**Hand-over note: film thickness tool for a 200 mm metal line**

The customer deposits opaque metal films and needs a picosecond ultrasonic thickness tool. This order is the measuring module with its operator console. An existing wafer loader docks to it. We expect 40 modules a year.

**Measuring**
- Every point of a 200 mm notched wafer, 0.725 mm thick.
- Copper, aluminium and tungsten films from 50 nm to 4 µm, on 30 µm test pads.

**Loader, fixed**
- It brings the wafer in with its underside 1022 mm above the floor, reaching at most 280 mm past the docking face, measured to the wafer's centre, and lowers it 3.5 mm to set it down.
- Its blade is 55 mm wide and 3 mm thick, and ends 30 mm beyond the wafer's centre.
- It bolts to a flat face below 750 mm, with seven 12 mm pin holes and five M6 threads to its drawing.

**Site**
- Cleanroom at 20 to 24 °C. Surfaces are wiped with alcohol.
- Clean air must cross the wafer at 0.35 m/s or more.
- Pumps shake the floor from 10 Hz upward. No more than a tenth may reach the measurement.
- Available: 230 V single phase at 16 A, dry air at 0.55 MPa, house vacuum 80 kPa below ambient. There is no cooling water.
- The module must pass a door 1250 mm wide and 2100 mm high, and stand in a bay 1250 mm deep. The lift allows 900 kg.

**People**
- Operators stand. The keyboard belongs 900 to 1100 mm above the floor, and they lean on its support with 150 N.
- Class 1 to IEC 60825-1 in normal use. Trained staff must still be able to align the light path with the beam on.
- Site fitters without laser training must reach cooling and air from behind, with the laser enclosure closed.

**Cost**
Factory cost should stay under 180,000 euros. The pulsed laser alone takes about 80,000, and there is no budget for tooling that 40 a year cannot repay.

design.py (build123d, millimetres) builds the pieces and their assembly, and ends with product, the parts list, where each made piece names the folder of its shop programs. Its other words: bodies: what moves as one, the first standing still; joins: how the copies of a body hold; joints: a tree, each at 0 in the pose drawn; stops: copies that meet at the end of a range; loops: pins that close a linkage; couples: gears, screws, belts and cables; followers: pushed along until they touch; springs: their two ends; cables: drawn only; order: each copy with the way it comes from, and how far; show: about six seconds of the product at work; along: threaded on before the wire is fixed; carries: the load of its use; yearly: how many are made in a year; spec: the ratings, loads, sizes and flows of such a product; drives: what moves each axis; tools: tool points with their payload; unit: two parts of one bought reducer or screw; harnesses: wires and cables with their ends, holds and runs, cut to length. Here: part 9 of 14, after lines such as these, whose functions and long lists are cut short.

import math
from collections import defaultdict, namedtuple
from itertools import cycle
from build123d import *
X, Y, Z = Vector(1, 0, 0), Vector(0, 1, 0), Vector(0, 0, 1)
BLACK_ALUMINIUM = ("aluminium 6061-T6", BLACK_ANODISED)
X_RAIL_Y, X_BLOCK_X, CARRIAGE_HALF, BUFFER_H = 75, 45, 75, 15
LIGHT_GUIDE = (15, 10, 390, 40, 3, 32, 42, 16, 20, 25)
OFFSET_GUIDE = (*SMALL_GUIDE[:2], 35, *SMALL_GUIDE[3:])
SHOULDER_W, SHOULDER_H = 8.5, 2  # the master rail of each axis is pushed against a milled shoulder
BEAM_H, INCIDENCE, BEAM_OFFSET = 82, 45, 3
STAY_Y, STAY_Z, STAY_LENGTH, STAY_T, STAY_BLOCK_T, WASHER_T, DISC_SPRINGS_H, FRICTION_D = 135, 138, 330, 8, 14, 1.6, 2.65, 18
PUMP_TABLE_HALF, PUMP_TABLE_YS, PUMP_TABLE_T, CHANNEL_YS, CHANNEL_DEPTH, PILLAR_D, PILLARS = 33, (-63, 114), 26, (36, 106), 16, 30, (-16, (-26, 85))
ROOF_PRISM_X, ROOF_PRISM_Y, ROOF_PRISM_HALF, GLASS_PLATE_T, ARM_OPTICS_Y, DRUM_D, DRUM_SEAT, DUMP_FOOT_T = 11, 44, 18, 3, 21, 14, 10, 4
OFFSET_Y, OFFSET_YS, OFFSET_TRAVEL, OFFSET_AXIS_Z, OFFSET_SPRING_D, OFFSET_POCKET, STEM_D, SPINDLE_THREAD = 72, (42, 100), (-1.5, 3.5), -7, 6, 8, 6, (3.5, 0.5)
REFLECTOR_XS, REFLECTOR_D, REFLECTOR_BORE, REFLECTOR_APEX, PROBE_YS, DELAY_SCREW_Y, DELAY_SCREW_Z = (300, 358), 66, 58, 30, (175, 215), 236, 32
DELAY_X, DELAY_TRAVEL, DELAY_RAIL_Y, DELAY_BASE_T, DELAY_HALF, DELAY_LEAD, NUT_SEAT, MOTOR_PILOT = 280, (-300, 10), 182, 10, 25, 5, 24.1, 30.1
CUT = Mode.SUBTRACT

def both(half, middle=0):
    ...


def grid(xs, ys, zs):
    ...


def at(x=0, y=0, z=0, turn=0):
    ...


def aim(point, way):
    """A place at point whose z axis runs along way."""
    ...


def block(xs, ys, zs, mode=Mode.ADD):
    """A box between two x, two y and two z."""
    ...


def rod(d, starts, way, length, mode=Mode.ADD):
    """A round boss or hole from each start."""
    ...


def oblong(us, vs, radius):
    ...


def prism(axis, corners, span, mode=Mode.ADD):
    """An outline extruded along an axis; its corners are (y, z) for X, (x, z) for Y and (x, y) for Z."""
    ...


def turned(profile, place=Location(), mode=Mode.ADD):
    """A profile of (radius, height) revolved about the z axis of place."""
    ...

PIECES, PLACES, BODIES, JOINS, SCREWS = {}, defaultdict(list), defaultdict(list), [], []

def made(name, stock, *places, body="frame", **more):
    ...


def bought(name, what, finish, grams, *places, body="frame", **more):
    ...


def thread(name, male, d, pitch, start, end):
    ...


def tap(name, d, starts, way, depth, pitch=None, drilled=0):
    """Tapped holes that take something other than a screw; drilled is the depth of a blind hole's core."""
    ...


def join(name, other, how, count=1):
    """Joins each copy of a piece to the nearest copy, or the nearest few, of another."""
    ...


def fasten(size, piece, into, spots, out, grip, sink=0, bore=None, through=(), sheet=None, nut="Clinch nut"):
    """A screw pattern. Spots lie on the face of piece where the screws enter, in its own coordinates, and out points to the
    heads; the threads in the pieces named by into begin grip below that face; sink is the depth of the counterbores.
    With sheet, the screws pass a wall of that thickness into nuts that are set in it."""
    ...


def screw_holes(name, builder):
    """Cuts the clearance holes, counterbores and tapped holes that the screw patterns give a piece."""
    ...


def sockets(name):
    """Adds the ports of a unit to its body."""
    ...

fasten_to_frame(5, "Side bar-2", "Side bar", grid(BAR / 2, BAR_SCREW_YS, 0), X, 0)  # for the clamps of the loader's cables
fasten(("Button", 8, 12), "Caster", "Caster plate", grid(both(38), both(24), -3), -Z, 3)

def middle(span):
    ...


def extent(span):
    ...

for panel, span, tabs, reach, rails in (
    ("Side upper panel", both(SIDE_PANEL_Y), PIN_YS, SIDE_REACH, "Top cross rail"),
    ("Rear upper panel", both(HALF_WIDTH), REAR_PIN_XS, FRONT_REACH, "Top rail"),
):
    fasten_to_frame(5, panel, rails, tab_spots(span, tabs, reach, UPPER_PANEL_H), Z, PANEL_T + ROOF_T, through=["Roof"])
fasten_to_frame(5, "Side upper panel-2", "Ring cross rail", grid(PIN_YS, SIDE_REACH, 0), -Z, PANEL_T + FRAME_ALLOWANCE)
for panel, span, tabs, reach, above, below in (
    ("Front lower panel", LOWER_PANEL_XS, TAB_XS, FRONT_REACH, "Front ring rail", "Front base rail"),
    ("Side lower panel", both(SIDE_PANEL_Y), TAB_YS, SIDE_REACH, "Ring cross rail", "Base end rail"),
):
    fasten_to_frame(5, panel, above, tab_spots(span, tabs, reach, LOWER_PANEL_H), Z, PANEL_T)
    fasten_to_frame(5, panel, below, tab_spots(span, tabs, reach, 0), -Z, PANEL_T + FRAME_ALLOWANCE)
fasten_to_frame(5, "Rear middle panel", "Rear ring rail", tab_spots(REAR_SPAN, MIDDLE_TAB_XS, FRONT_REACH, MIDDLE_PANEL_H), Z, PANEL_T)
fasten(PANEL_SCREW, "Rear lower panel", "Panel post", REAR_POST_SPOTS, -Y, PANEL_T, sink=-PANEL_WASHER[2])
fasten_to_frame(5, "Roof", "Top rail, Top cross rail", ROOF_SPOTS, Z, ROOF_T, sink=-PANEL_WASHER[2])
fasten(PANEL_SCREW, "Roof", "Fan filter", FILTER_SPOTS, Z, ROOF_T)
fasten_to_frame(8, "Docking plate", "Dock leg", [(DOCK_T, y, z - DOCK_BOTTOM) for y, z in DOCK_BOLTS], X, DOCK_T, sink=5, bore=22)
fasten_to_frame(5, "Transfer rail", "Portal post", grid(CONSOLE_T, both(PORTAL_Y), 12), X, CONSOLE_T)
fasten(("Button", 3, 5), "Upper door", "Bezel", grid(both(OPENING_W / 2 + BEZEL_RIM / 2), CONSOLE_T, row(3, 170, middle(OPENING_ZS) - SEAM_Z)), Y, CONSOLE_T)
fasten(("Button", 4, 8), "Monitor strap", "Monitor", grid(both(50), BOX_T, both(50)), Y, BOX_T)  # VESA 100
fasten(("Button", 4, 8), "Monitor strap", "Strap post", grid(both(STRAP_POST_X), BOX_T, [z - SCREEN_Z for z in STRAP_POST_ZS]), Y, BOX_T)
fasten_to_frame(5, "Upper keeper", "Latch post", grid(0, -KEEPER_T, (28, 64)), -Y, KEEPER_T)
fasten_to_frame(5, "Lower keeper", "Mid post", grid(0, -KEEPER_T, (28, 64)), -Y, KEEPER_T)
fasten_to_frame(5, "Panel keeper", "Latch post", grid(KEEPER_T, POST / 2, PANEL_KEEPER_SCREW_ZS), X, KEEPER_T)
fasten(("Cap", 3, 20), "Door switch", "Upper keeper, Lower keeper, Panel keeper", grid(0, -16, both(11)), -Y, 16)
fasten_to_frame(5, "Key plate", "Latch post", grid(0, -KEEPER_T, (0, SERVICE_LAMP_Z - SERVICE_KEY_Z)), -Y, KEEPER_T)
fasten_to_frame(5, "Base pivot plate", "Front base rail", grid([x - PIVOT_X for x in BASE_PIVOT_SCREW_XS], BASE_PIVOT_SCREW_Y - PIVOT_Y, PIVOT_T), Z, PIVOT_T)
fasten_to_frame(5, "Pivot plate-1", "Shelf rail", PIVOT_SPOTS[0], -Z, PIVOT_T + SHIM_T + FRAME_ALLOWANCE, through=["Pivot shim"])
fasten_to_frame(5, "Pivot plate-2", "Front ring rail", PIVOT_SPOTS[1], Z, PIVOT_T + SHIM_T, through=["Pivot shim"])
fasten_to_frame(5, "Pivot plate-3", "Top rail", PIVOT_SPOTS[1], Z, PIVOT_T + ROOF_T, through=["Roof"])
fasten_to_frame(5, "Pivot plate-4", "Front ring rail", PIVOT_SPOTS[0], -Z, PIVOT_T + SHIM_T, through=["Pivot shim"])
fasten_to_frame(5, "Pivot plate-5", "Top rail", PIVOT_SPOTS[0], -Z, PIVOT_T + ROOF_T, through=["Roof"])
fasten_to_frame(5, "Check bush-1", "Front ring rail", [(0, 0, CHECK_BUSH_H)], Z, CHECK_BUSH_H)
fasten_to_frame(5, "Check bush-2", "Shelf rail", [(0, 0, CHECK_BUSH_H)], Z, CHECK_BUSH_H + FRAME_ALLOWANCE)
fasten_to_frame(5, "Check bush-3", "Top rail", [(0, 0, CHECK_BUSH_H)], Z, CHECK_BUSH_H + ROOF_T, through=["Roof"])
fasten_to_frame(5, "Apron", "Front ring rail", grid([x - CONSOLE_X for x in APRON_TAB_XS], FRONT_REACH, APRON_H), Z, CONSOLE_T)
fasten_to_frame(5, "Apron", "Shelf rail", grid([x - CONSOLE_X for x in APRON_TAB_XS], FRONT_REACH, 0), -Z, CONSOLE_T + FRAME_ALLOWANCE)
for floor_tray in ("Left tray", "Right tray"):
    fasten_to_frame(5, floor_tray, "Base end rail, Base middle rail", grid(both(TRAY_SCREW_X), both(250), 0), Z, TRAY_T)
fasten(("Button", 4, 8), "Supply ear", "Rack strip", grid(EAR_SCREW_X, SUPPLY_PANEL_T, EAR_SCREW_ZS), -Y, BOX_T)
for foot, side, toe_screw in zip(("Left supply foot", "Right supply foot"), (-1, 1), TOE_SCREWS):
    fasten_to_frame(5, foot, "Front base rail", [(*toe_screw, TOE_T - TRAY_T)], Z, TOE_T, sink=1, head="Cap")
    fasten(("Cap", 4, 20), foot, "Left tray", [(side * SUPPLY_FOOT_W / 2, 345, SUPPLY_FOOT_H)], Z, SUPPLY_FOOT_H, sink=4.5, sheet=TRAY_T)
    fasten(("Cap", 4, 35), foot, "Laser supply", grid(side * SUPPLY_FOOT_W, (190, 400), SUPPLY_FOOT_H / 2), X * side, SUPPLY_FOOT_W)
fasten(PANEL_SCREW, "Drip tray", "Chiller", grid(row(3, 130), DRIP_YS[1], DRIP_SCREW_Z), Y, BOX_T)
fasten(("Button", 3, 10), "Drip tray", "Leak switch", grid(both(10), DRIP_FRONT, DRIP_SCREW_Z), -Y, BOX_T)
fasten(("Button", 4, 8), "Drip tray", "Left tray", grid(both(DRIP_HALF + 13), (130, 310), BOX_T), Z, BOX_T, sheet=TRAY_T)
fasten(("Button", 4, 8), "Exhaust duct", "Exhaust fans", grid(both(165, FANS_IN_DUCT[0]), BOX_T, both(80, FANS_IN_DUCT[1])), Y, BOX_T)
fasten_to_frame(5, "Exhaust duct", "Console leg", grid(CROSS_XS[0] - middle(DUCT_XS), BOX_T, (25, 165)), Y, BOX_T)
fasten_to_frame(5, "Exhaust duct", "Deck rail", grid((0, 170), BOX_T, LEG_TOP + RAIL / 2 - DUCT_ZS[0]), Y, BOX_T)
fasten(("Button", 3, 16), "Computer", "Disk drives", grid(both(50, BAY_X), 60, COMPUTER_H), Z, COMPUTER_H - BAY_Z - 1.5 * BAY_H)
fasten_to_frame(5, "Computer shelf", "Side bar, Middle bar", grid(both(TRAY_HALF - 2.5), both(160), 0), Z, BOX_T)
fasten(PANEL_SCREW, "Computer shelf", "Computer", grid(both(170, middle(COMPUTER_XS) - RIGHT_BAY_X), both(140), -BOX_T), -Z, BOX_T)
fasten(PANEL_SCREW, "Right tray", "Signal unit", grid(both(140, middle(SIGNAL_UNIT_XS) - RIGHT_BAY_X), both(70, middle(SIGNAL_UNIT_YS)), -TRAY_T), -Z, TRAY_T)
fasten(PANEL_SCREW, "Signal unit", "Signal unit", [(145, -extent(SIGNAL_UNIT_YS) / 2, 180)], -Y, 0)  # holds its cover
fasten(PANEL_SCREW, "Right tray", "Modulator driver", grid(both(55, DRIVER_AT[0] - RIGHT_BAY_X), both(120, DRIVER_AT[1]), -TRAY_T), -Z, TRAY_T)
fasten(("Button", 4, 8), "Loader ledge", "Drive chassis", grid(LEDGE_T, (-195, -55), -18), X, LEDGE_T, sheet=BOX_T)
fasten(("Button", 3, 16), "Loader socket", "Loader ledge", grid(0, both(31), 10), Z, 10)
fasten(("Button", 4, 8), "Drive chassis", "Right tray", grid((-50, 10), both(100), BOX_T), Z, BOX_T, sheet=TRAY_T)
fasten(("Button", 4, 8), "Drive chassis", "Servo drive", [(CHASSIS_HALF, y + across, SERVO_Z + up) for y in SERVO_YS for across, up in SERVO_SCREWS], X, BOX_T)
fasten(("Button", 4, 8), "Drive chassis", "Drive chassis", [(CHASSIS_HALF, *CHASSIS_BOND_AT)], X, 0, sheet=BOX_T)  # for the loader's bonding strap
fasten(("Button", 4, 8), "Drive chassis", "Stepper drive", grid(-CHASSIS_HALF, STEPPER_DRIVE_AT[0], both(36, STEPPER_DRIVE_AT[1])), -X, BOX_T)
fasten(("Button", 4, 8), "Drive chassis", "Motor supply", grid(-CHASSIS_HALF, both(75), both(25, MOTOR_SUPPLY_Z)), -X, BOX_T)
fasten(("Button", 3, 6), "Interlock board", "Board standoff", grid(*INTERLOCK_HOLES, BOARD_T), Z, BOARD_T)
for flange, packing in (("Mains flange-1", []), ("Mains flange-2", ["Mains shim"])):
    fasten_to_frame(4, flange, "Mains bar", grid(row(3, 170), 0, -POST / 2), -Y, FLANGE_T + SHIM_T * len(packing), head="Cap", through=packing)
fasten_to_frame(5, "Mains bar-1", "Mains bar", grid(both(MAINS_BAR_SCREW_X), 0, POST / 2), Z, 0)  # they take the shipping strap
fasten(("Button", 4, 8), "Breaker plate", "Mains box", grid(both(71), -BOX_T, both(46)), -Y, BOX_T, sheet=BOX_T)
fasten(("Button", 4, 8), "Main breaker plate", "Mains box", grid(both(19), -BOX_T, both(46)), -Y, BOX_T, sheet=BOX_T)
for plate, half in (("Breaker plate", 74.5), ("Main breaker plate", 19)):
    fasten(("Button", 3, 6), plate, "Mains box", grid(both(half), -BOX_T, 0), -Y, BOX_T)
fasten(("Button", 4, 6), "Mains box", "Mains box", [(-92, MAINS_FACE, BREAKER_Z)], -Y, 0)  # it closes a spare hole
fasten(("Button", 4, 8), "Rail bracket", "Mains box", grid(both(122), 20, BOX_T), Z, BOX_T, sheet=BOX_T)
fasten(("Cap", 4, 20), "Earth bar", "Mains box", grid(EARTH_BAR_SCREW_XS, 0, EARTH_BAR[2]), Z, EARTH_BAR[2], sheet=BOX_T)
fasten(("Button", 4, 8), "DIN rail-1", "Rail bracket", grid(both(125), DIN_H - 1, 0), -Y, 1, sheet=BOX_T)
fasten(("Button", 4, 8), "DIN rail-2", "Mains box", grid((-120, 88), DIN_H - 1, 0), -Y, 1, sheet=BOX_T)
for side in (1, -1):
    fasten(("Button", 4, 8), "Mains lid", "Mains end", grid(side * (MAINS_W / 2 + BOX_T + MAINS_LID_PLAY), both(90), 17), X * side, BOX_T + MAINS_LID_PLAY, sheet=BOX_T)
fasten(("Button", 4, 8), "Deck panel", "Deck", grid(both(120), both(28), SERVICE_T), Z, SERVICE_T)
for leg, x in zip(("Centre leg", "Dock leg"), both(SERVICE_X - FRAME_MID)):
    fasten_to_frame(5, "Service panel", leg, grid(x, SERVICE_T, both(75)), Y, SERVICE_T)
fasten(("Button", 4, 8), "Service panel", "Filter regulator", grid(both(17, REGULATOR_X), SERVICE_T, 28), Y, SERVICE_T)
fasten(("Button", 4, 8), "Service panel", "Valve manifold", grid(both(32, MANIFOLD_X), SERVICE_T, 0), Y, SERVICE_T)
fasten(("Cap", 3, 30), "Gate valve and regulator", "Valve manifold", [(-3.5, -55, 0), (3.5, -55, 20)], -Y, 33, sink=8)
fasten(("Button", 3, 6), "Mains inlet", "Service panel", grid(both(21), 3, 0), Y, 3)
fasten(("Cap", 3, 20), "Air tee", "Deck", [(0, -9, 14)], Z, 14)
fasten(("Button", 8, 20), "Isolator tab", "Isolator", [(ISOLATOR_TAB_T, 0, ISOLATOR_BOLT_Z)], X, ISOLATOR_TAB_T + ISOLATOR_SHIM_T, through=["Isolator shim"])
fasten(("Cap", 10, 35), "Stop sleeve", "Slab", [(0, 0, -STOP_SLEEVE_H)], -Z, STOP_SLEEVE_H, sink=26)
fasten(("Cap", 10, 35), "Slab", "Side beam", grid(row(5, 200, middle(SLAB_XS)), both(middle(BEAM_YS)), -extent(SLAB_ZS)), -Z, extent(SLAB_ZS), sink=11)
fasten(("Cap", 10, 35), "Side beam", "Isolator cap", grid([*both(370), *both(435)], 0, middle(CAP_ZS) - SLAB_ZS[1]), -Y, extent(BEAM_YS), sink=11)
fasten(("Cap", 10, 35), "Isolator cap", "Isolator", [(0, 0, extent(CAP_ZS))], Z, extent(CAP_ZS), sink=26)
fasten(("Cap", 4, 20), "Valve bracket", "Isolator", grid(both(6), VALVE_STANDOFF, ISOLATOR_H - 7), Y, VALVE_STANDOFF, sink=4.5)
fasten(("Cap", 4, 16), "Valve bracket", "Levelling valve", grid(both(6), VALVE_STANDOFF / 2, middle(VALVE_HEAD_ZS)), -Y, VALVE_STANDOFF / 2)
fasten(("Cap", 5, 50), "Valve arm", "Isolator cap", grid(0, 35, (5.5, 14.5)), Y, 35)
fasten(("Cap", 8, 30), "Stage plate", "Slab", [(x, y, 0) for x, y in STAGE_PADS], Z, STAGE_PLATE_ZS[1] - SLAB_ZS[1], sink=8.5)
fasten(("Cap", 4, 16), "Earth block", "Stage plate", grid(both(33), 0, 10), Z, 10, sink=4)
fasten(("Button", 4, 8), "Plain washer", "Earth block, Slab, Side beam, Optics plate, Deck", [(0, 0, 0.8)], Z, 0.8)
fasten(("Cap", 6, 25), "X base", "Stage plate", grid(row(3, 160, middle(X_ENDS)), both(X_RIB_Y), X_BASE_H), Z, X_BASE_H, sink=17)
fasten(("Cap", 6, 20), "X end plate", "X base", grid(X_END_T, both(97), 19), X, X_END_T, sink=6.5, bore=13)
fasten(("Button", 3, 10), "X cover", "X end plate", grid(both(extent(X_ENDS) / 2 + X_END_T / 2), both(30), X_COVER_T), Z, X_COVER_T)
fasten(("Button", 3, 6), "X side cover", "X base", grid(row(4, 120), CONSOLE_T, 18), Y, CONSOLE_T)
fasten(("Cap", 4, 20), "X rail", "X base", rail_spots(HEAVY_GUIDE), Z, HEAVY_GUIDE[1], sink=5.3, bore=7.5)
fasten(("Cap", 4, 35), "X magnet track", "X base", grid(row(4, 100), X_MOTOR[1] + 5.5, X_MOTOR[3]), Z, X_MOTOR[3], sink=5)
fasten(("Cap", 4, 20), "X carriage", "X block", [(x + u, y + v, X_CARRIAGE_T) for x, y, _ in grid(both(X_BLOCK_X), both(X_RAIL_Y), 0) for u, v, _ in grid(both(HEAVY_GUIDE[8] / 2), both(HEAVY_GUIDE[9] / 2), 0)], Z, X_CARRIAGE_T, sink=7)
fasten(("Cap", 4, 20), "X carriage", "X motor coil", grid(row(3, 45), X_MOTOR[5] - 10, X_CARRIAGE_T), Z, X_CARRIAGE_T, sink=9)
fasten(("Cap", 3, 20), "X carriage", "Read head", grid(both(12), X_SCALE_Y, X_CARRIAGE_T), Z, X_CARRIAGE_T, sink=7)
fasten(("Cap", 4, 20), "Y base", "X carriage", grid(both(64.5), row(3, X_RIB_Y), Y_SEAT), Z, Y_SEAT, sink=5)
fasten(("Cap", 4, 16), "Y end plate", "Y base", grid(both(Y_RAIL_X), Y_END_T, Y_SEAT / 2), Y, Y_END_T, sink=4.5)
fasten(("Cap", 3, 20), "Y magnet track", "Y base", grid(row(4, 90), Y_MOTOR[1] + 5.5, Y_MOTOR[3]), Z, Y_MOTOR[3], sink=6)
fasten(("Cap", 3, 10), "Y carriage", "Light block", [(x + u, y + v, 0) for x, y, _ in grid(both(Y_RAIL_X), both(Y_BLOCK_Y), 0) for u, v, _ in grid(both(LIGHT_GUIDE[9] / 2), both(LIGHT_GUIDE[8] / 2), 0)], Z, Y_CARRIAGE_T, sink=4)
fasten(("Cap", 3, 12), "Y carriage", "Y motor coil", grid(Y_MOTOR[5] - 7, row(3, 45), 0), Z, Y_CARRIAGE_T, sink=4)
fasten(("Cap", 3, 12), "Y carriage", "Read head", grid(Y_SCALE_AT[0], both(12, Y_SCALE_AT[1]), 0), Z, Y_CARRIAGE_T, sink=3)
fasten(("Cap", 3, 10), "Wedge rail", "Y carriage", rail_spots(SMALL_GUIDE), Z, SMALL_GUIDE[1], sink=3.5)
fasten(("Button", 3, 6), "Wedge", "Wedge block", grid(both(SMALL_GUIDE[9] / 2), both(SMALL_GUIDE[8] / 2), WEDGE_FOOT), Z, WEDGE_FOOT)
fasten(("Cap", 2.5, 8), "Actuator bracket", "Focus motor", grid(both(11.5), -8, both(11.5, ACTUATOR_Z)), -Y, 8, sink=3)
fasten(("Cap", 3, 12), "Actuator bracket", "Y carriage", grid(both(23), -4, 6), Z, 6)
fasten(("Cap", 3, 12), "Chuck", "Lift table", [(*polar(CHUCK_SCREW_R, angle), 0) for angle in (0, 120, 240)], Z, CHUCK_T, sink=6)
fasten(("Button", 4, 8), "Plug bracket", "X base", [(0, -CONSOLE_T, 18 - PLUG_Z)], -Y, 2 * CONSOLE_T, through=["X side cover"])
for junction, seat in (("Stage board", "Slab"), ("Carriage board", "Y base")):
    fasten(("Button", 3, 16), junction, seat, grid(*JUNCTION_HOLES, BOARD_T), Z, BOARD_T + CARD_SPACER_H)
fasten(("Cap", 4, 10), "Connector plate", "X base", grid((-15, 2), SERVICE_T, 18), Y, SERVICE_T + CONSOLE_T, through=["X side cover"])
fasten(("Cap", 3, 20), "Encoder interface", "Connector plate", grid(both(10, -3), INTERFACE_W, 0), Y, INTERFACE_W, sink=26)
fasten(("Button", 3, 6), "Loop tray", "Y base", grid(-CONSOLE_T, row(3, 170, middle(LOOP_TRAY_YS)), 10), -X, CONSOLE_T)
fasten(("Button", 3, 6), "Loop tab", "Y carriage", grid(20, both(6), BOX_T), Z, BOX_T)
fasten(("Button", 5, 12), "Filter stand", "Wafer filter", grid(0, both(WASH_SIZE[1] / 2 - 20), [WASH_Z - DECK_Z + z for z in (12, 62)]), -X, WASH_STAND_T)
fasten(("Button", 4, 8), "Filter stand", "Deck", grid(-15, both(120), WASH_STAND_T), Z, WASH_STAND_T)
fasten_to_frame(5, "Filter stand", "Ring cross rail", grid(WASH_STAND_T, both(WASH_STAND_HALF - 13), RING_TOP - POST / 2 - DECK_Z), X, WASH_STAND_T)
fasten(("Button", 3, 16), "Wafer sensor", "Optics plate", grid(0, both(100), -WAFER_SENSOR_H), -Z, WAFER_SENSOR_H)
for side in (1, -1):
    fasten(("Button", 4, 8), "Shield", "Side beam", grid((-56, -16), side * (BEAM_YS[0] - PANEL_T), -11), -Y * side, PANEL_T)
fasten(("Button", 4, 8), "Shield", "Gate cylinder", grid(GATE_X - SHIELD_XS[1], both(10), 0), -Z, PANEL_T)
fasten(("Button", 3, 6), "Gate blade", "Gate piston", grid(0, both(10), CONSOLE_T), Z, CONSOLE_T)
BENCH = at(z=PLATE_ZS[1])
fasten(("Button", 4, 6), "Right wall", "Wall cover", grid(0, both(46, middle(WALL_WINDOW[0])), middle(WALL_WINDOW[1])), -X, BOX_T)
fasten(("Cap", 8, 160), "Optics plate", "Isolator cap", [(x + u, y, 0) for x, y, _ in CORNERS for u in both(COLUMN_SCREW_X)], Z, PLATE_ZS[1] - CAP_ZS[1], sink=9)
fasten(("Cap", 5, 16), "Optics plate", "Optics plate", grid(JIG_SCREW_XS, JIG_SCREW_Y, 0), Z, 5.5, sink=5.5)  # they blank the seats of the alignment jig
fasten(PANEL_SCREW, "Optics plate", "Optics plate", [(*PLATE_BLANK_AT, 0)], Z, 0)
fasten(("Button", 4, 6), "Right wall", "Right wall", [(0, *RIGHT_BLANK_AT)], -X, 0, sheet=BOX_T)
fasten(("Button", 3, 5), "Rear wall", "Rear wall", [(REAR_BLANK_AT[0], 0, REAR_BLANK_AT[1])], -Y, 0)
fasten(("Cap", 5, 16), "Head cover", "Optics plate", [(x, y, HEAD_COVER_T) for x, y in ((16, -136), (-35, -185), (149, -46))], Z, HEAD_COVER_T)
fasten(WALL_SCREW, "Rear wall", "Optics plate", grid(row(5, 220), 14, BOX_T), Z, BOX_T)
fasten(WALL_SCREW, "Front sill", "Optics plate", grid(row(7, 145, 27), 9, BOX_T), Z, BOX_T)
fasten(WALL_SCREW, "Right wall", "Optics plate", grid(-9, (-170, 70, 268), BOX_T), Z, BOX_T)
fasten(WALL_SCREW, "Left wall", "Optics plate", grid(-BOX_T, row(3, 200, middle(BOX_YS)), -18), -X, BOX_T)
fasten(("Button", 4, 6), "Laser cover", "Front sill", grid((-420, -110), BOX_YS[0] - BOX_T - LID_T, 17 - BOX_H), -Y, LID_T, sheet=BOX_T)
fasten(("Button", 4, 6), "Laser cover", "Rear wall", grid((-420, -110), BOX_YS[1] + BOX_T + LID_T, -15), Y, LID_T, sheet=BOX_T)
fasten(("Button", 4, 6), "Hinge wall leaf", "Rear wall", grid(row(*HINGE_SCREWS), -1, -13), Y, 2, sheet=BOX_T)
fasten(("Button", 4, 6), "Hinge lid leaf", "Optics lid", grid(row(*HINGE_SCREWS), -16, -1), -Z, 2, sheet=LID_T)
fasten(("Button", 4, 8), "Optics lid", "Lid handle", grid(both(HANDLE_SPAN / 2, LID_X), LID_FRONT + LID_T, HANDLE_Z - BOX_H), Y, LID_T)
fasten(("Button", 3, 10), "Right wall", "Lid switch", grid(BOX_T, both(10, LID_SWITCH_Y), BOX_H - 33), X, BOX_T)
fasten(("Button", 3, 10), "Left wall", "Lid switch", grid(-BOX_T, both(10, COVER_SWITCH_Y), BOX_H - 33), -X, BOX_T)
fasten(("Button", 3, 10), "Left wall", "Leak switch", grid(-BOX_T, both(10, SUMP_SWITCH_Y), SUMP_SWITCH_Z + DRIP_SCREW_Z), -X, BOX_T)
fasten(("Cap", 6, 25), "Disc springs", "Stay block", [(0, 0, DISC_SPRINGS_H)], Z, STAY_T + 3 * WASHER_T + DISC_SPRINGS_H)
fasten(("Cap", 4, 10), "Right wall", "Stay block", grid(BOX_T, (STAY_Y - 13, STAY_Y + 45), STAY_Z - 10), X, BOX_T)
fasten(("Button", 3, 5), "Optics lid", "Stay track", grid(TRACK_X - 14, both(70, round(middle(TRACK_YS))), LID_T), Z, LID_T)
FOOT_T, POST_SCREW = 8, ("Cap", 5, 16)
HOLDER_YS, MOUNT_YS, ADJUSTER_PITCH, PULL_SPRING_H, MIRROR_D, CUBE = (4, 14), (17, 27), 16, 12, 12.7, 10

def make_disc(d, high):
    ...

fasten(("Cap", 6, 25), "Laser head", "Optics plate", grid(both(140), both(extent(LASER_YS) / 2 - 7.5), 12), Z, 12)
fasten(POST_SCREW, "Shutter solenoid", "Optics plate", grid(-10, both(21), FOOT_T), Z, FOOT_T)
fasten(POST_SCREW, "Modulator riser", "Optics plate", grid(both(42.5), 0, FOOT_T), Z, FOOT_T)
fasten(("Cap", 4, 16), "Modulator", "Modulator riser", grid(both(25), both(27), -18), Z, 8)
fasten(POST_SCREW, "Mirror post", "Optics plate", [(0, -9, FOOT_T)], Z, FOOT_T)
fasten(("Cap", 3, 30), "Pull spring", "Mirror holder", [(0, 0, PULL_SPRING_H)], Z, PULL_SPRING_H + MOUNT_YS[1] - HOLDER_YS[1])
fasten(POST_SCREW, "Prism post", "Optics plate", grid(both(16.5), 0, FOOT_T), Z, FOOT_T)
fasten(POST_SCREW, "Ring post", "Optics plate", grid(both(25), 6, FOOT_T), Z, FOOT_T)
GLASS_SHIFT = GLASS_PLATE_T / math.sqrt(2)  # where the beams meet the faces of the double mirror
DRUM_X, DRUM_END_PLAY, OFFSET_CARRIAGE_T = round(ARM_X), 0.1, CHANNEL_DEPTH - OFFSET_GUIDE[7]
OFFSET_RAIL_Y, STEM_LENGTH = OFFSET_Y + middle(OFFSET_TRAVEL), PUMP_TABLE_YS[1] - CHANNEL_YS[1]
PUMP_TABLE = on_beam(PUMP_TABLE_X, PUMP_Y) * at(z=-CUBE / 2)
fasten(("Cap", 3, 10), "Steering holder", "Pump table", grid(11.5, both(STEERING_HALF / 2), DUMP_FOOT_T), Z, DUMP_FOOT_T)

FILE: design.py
bought("Double mirror", "plate mirror 14 x 10 x 3, coated on both faces", "chrome", 1, PUMP_TABLE * at(turn=45), material="glass")
bought("Arm wave plate", "half-wave plate 800 nm, 10 x 10 x 3", "clear", 0.8, PUMP_TABLE * at(-GLASS_SHIFT, ARM_OPTICS_Y), material="glass")
for optic in ("Polarising cube", "Splitter cube-1", "Roof prism-1", "Double mirror", "Arm wave plate"):
    join(optic, "Pump table", "glue")
join("Roof prism-2", "Offset carriage", "glue")
thread("Micrometer spindle", True, *SPINDLE_THREAD, (0, 0, 14), (0, 0, 0))
for y, depth, sink in zip(PILLARS[1], (0, CHANNEL_DEPTH), (8, 0)):
    fasten(("Cap", 6, 80), "Pump table", "Optics plate", [(PILLARS[0], y, -depth)], Z, BEAM_H - CUBE / 2 - depth, sink=sink)
fasten(("Button", 3, 16), "Pump table", "Offset rail", grid(ROOF_PRISM_X, both(OFFSET_GUIDE[3] / 2, OFFSET_RAIL_Y), -PUMP_TABLE_T), -Z, PUMP_TABLE_T - CHANNEL_DEPTH)
fasten(("Cap", 3, 5), "Offset carriage", "Offset block", grid(both(OFFSET_GUIDE[9] / 2), both(OFFSET_GUIDE[8] / 2), 0), Z, OFFSET_CARRIAGE_T, sink=4)
fasten(("Cap", 6, 20), "Drum washer", "Shutter drum", [(0, 0, WASHER_T)], Z, WASHER_T + DRUM_END_PLAY)
join(SCREWS[-1].copy, "Shutter drum", "glue")  # thread locker
fasten(("Cap", 3, 10), "Beam dump", "Pump table", grid(10.5, both(7), DUMP_FOOT_T), Z, DUMP_FOOT_T)


# ======================================================================== Delay line, along the rear wall

DELAY_ENDS = (DELAY_X + DELAY_TRAVEL[0] - DELAY_HALF - BUFFER_H, DELAY_X + DELAY_TRAVEL[1] + DELAY_HALF + BUFFER_H)
DELAY_CARRIAGE_Z, DELAY_CARRIAGE_T = DELAY_BASE_T + LIGHT_GUIDE[7], 10
DELAY_AXIS_H, DELAY_MOTOR_X, SUPPORT_T, NUT_LUG, NUT_LUG_H = DELAY_SCREW_Z - DELAY_BASE_T, DELAY_ENDS[1] + 68, 20, 12, 17
REFLECTOR_SEAT = Vector(REFLECTOR_XS[1] - DELAY_X, middle(PROBE_YS) - DELAY_SCREW_Y, BEAM_H - DELAY_SCREW_Z - NUT_LUG_H)


def make_delay_base():
    left, right, front, back = DELAY_ENDS[0] - SUPPORT_T, DELAY_ENDS[1] + 12, DELAY_RAIL_Y - LIGHT_GUIDE[0] / 2 - SHOULDER_W, DELAY_SCREW_Y + 32
    with BuildPart() as base:
        prism("Z", [(left, front), (right, front), (right, back - 64, 6), (DELAY_MOTOR_X, back - 64), (DELAY_MOTOR_X, back), (left, back)], (0, DELAY_BASE_T))
        block(both(LIGHT_GUIDE[2] / 2 - 5, middle(DELAY_ENDS)), (front, front + SHOULDER_W), (DELAY_BASE_T, DELAY_BASE_T + SHOULDER_H))
        screw_holes("Delay base", base)
    return base.part


def make_delay_stop():
    buffer_z = DELAY_CARRIAGE_Z + DELAY_CARRIAGE_T / 2 - DELAY_BASE_T
    with BuildPart() as stop:
        block((0, 12), both(14), (0, buffer_z + 7))
        tap("Delay stop", 4, (0, 0, buffer_z), X, 12)  # for the buffer
        screw_holes("Delay stop", stop)
    return stop.part


def make_delay_carriage():
    """The origin lies on top of its guide block."""
    screw_y, screw_z = DELAY_SCREW_Y - DELAY_RAIL_Y, DELAY_SCREW_Z - DELAY_CARRIAGE_Z
    with BuildPart() as carriage:
        block(both(DELAY_HALF), (-18, screw_y - 22), (0, DELAY_CARRIAGE_T))
        block(both(NUT_LUG), both(22, screw_y), both(NUT_LUG_H, screw_z))
        rod(NUT_SEAT, (-NUT_LUG, screw_y, screw_z), X, 2 * NUT_LUG, CUT)
        screw_holes("Delay carriage", carriage)
    return carriage.part


def make_reflector_bracket():
    """The origin lies on the carriage, over the ball nut."""
    x, y, z = REFLECTOR_SEAT
    with BuildPart() as bracket:
        prism("X", [(22, FOOT_T), (22, z + 30), (y - 16, z + 30), (y - 30, z + 16), (y - 30, FOOT_T + 9), (y - 21, FOOT_T)], (x, x + 12))
        prism("Z", [(-NUT_LUG, 0), (x, 0, 8), (x, -10), (x + 6, -10), (x + 6, 22), (x, 22), (x, 12, 8), (-NUT_LUG, 12)], (FOOT_T, FOOT_T + 18))
        block(both(NUT_LUG), both(22), (0, FOOT_T))
        screw_holes("Reflector bracket", bracket)
    return bracket.part


def make_retroreflector():
    """Three mirrors, square to each other, meet in the apex."""
    length = extent(REFLECTOR_XS)
    with BuildPart() as reflector:
        rod(REFLECTOR_D, (0, 0, 0), X, length)
        for height in (0.5, REFLECTOR_APEX):
            with BuildSketch(Plane.YZ.offset(length - REFLECTOR_APEX + height)):
                RegularPolygon(height * math.sqrt(2), 3, rotation=90)
        loft(mode=CUT)
        turned([(REFLECTOR_BORE / 2, 0), (REFLECTOR_D / 2, 0), (REFLECTOR_D / 2, length), (REFLECTOR_BORE / 2, length)], aim((0, 0, 0), X))
        turned([(REFLECTOR_D / 2 - 0.6, length - 8), (REFLECTOR_D, length - 8), (REFLECTOR_D, length - 7), (REFLECTOR_D / 2 - 0.6, length - 7)], aim((0, 0, 0), X), CUT)  # seam of its front ring
        screw_holes("Retroreflector", reflector)
    return reflector.part


def make_ball_screw():
    half = extent(DELAY_ENDS) / 2
    with BuildPart() as screw:
        rod(12, (-half, 0, 0), X, 2 * half)
        rod(8, (-half - SUPPORT_T + 4, 0, 0), X, 2 * half + 2 * SUPPORT_T + 12)
    return screw.part


def make_ball_nut():
    with BuildPart() as nut:
        prism("X", oblong(both(20), both(14), 8), (0, 8))
        rod(24, (0, 0, 0), -X, 27)
        rod(12.1, (8, 0, 0), -X, 35, CUT)
        screw_holes("Ball nut", nut)
    return nut.part


def make_screw_support():
    with BuildPart() as support:
        block((0, SUPPORT_T), both(16), (-DELAY_AXIS_H, 15))
        block((0, SUPPORT_T), both(28), (-DELAY_AXIS_H, FOOT_T - DELAY_AXIS_H))
        rod(8.05, (0, 0, 0), X, SUPPORT_T, CUT)
        screw_holes("Screw support", support)
    return support.part


def make_coupling():
    with BuildPart() as coupling:
        turned([(4, 0), (9.5, 0), (9.5, 9), (8, 9), (8, 17), (9.5, 17), (9.5, 26), (4, 26)])
        for zs in ((0, 9), (17, 26)):
            block((0, 10), both(0.5), zs, CUT)
        screw_holes("Coupling", coupling)
    return coupling.part


def make_motor_bracket():
    side = [(32, -DELAY_AXIS_H), (32, FOOT_T - DELAY_AXIS_H), (20.5, FOOT_T - DELAY_AXIS_H, 3.2), (20.5, 21)]
    with BuildPart() as bracket:
        prism("X", side + [(-c[0], *c[1:]) for c in side[::-1]], (-12, 0))
        rod(MOTOR_PILOT, (0, 0, 0), -X, 12, CUT)
        screw_holes("Motor bracket", bracket)
    return bracket.part


def make_delay_motor():
    with BuildPart() as motor:
        rod(38, (0, 0, 0), X, 48)
        for xs in ((0, 10), (42, 78)):  # flange and encoder
            prism("X", oblong(both(20), both(20), 3), xs)
        rod(30, (0, 0, 0), -X, 2.5)
        rod(8.1, (-2.5, 0, 0), X, 25, CUT)
        sockets("Delay motor")
        screw_holes("Delay motor", motor)
    return motor.part


def make_delay_motor_shaft():
    return make_disc(8, 47)


def on_screw(x, turn=0):
    return BENCH * at(x, DELAY_SCREW_Y, DELAY_SCREW_Z, turn)


SCREW_UNIT, DELAY_MOTOR_UNIT = "ground ball screw 12 x 5 with preloaded nut and support units", "servo motor 40 mm with encoder, 48 V 50 W, 0.16 N m"
DELAY_CARRIAGE = BENCH * at(DELAY_X, DELAY_RAIL_Y, DELAY_CARRIAGE_Z)
made("Delay base", BLACK_ALUMINIUM, BENCH)
made("Delay stop", BLACK_ALUMINIUM, *[BENCH * at(x, DELAY_RAIL_Y, DELAY_BASE_T, turn) for x, turn in zip(DELAY_ENDS, (180, 0))])
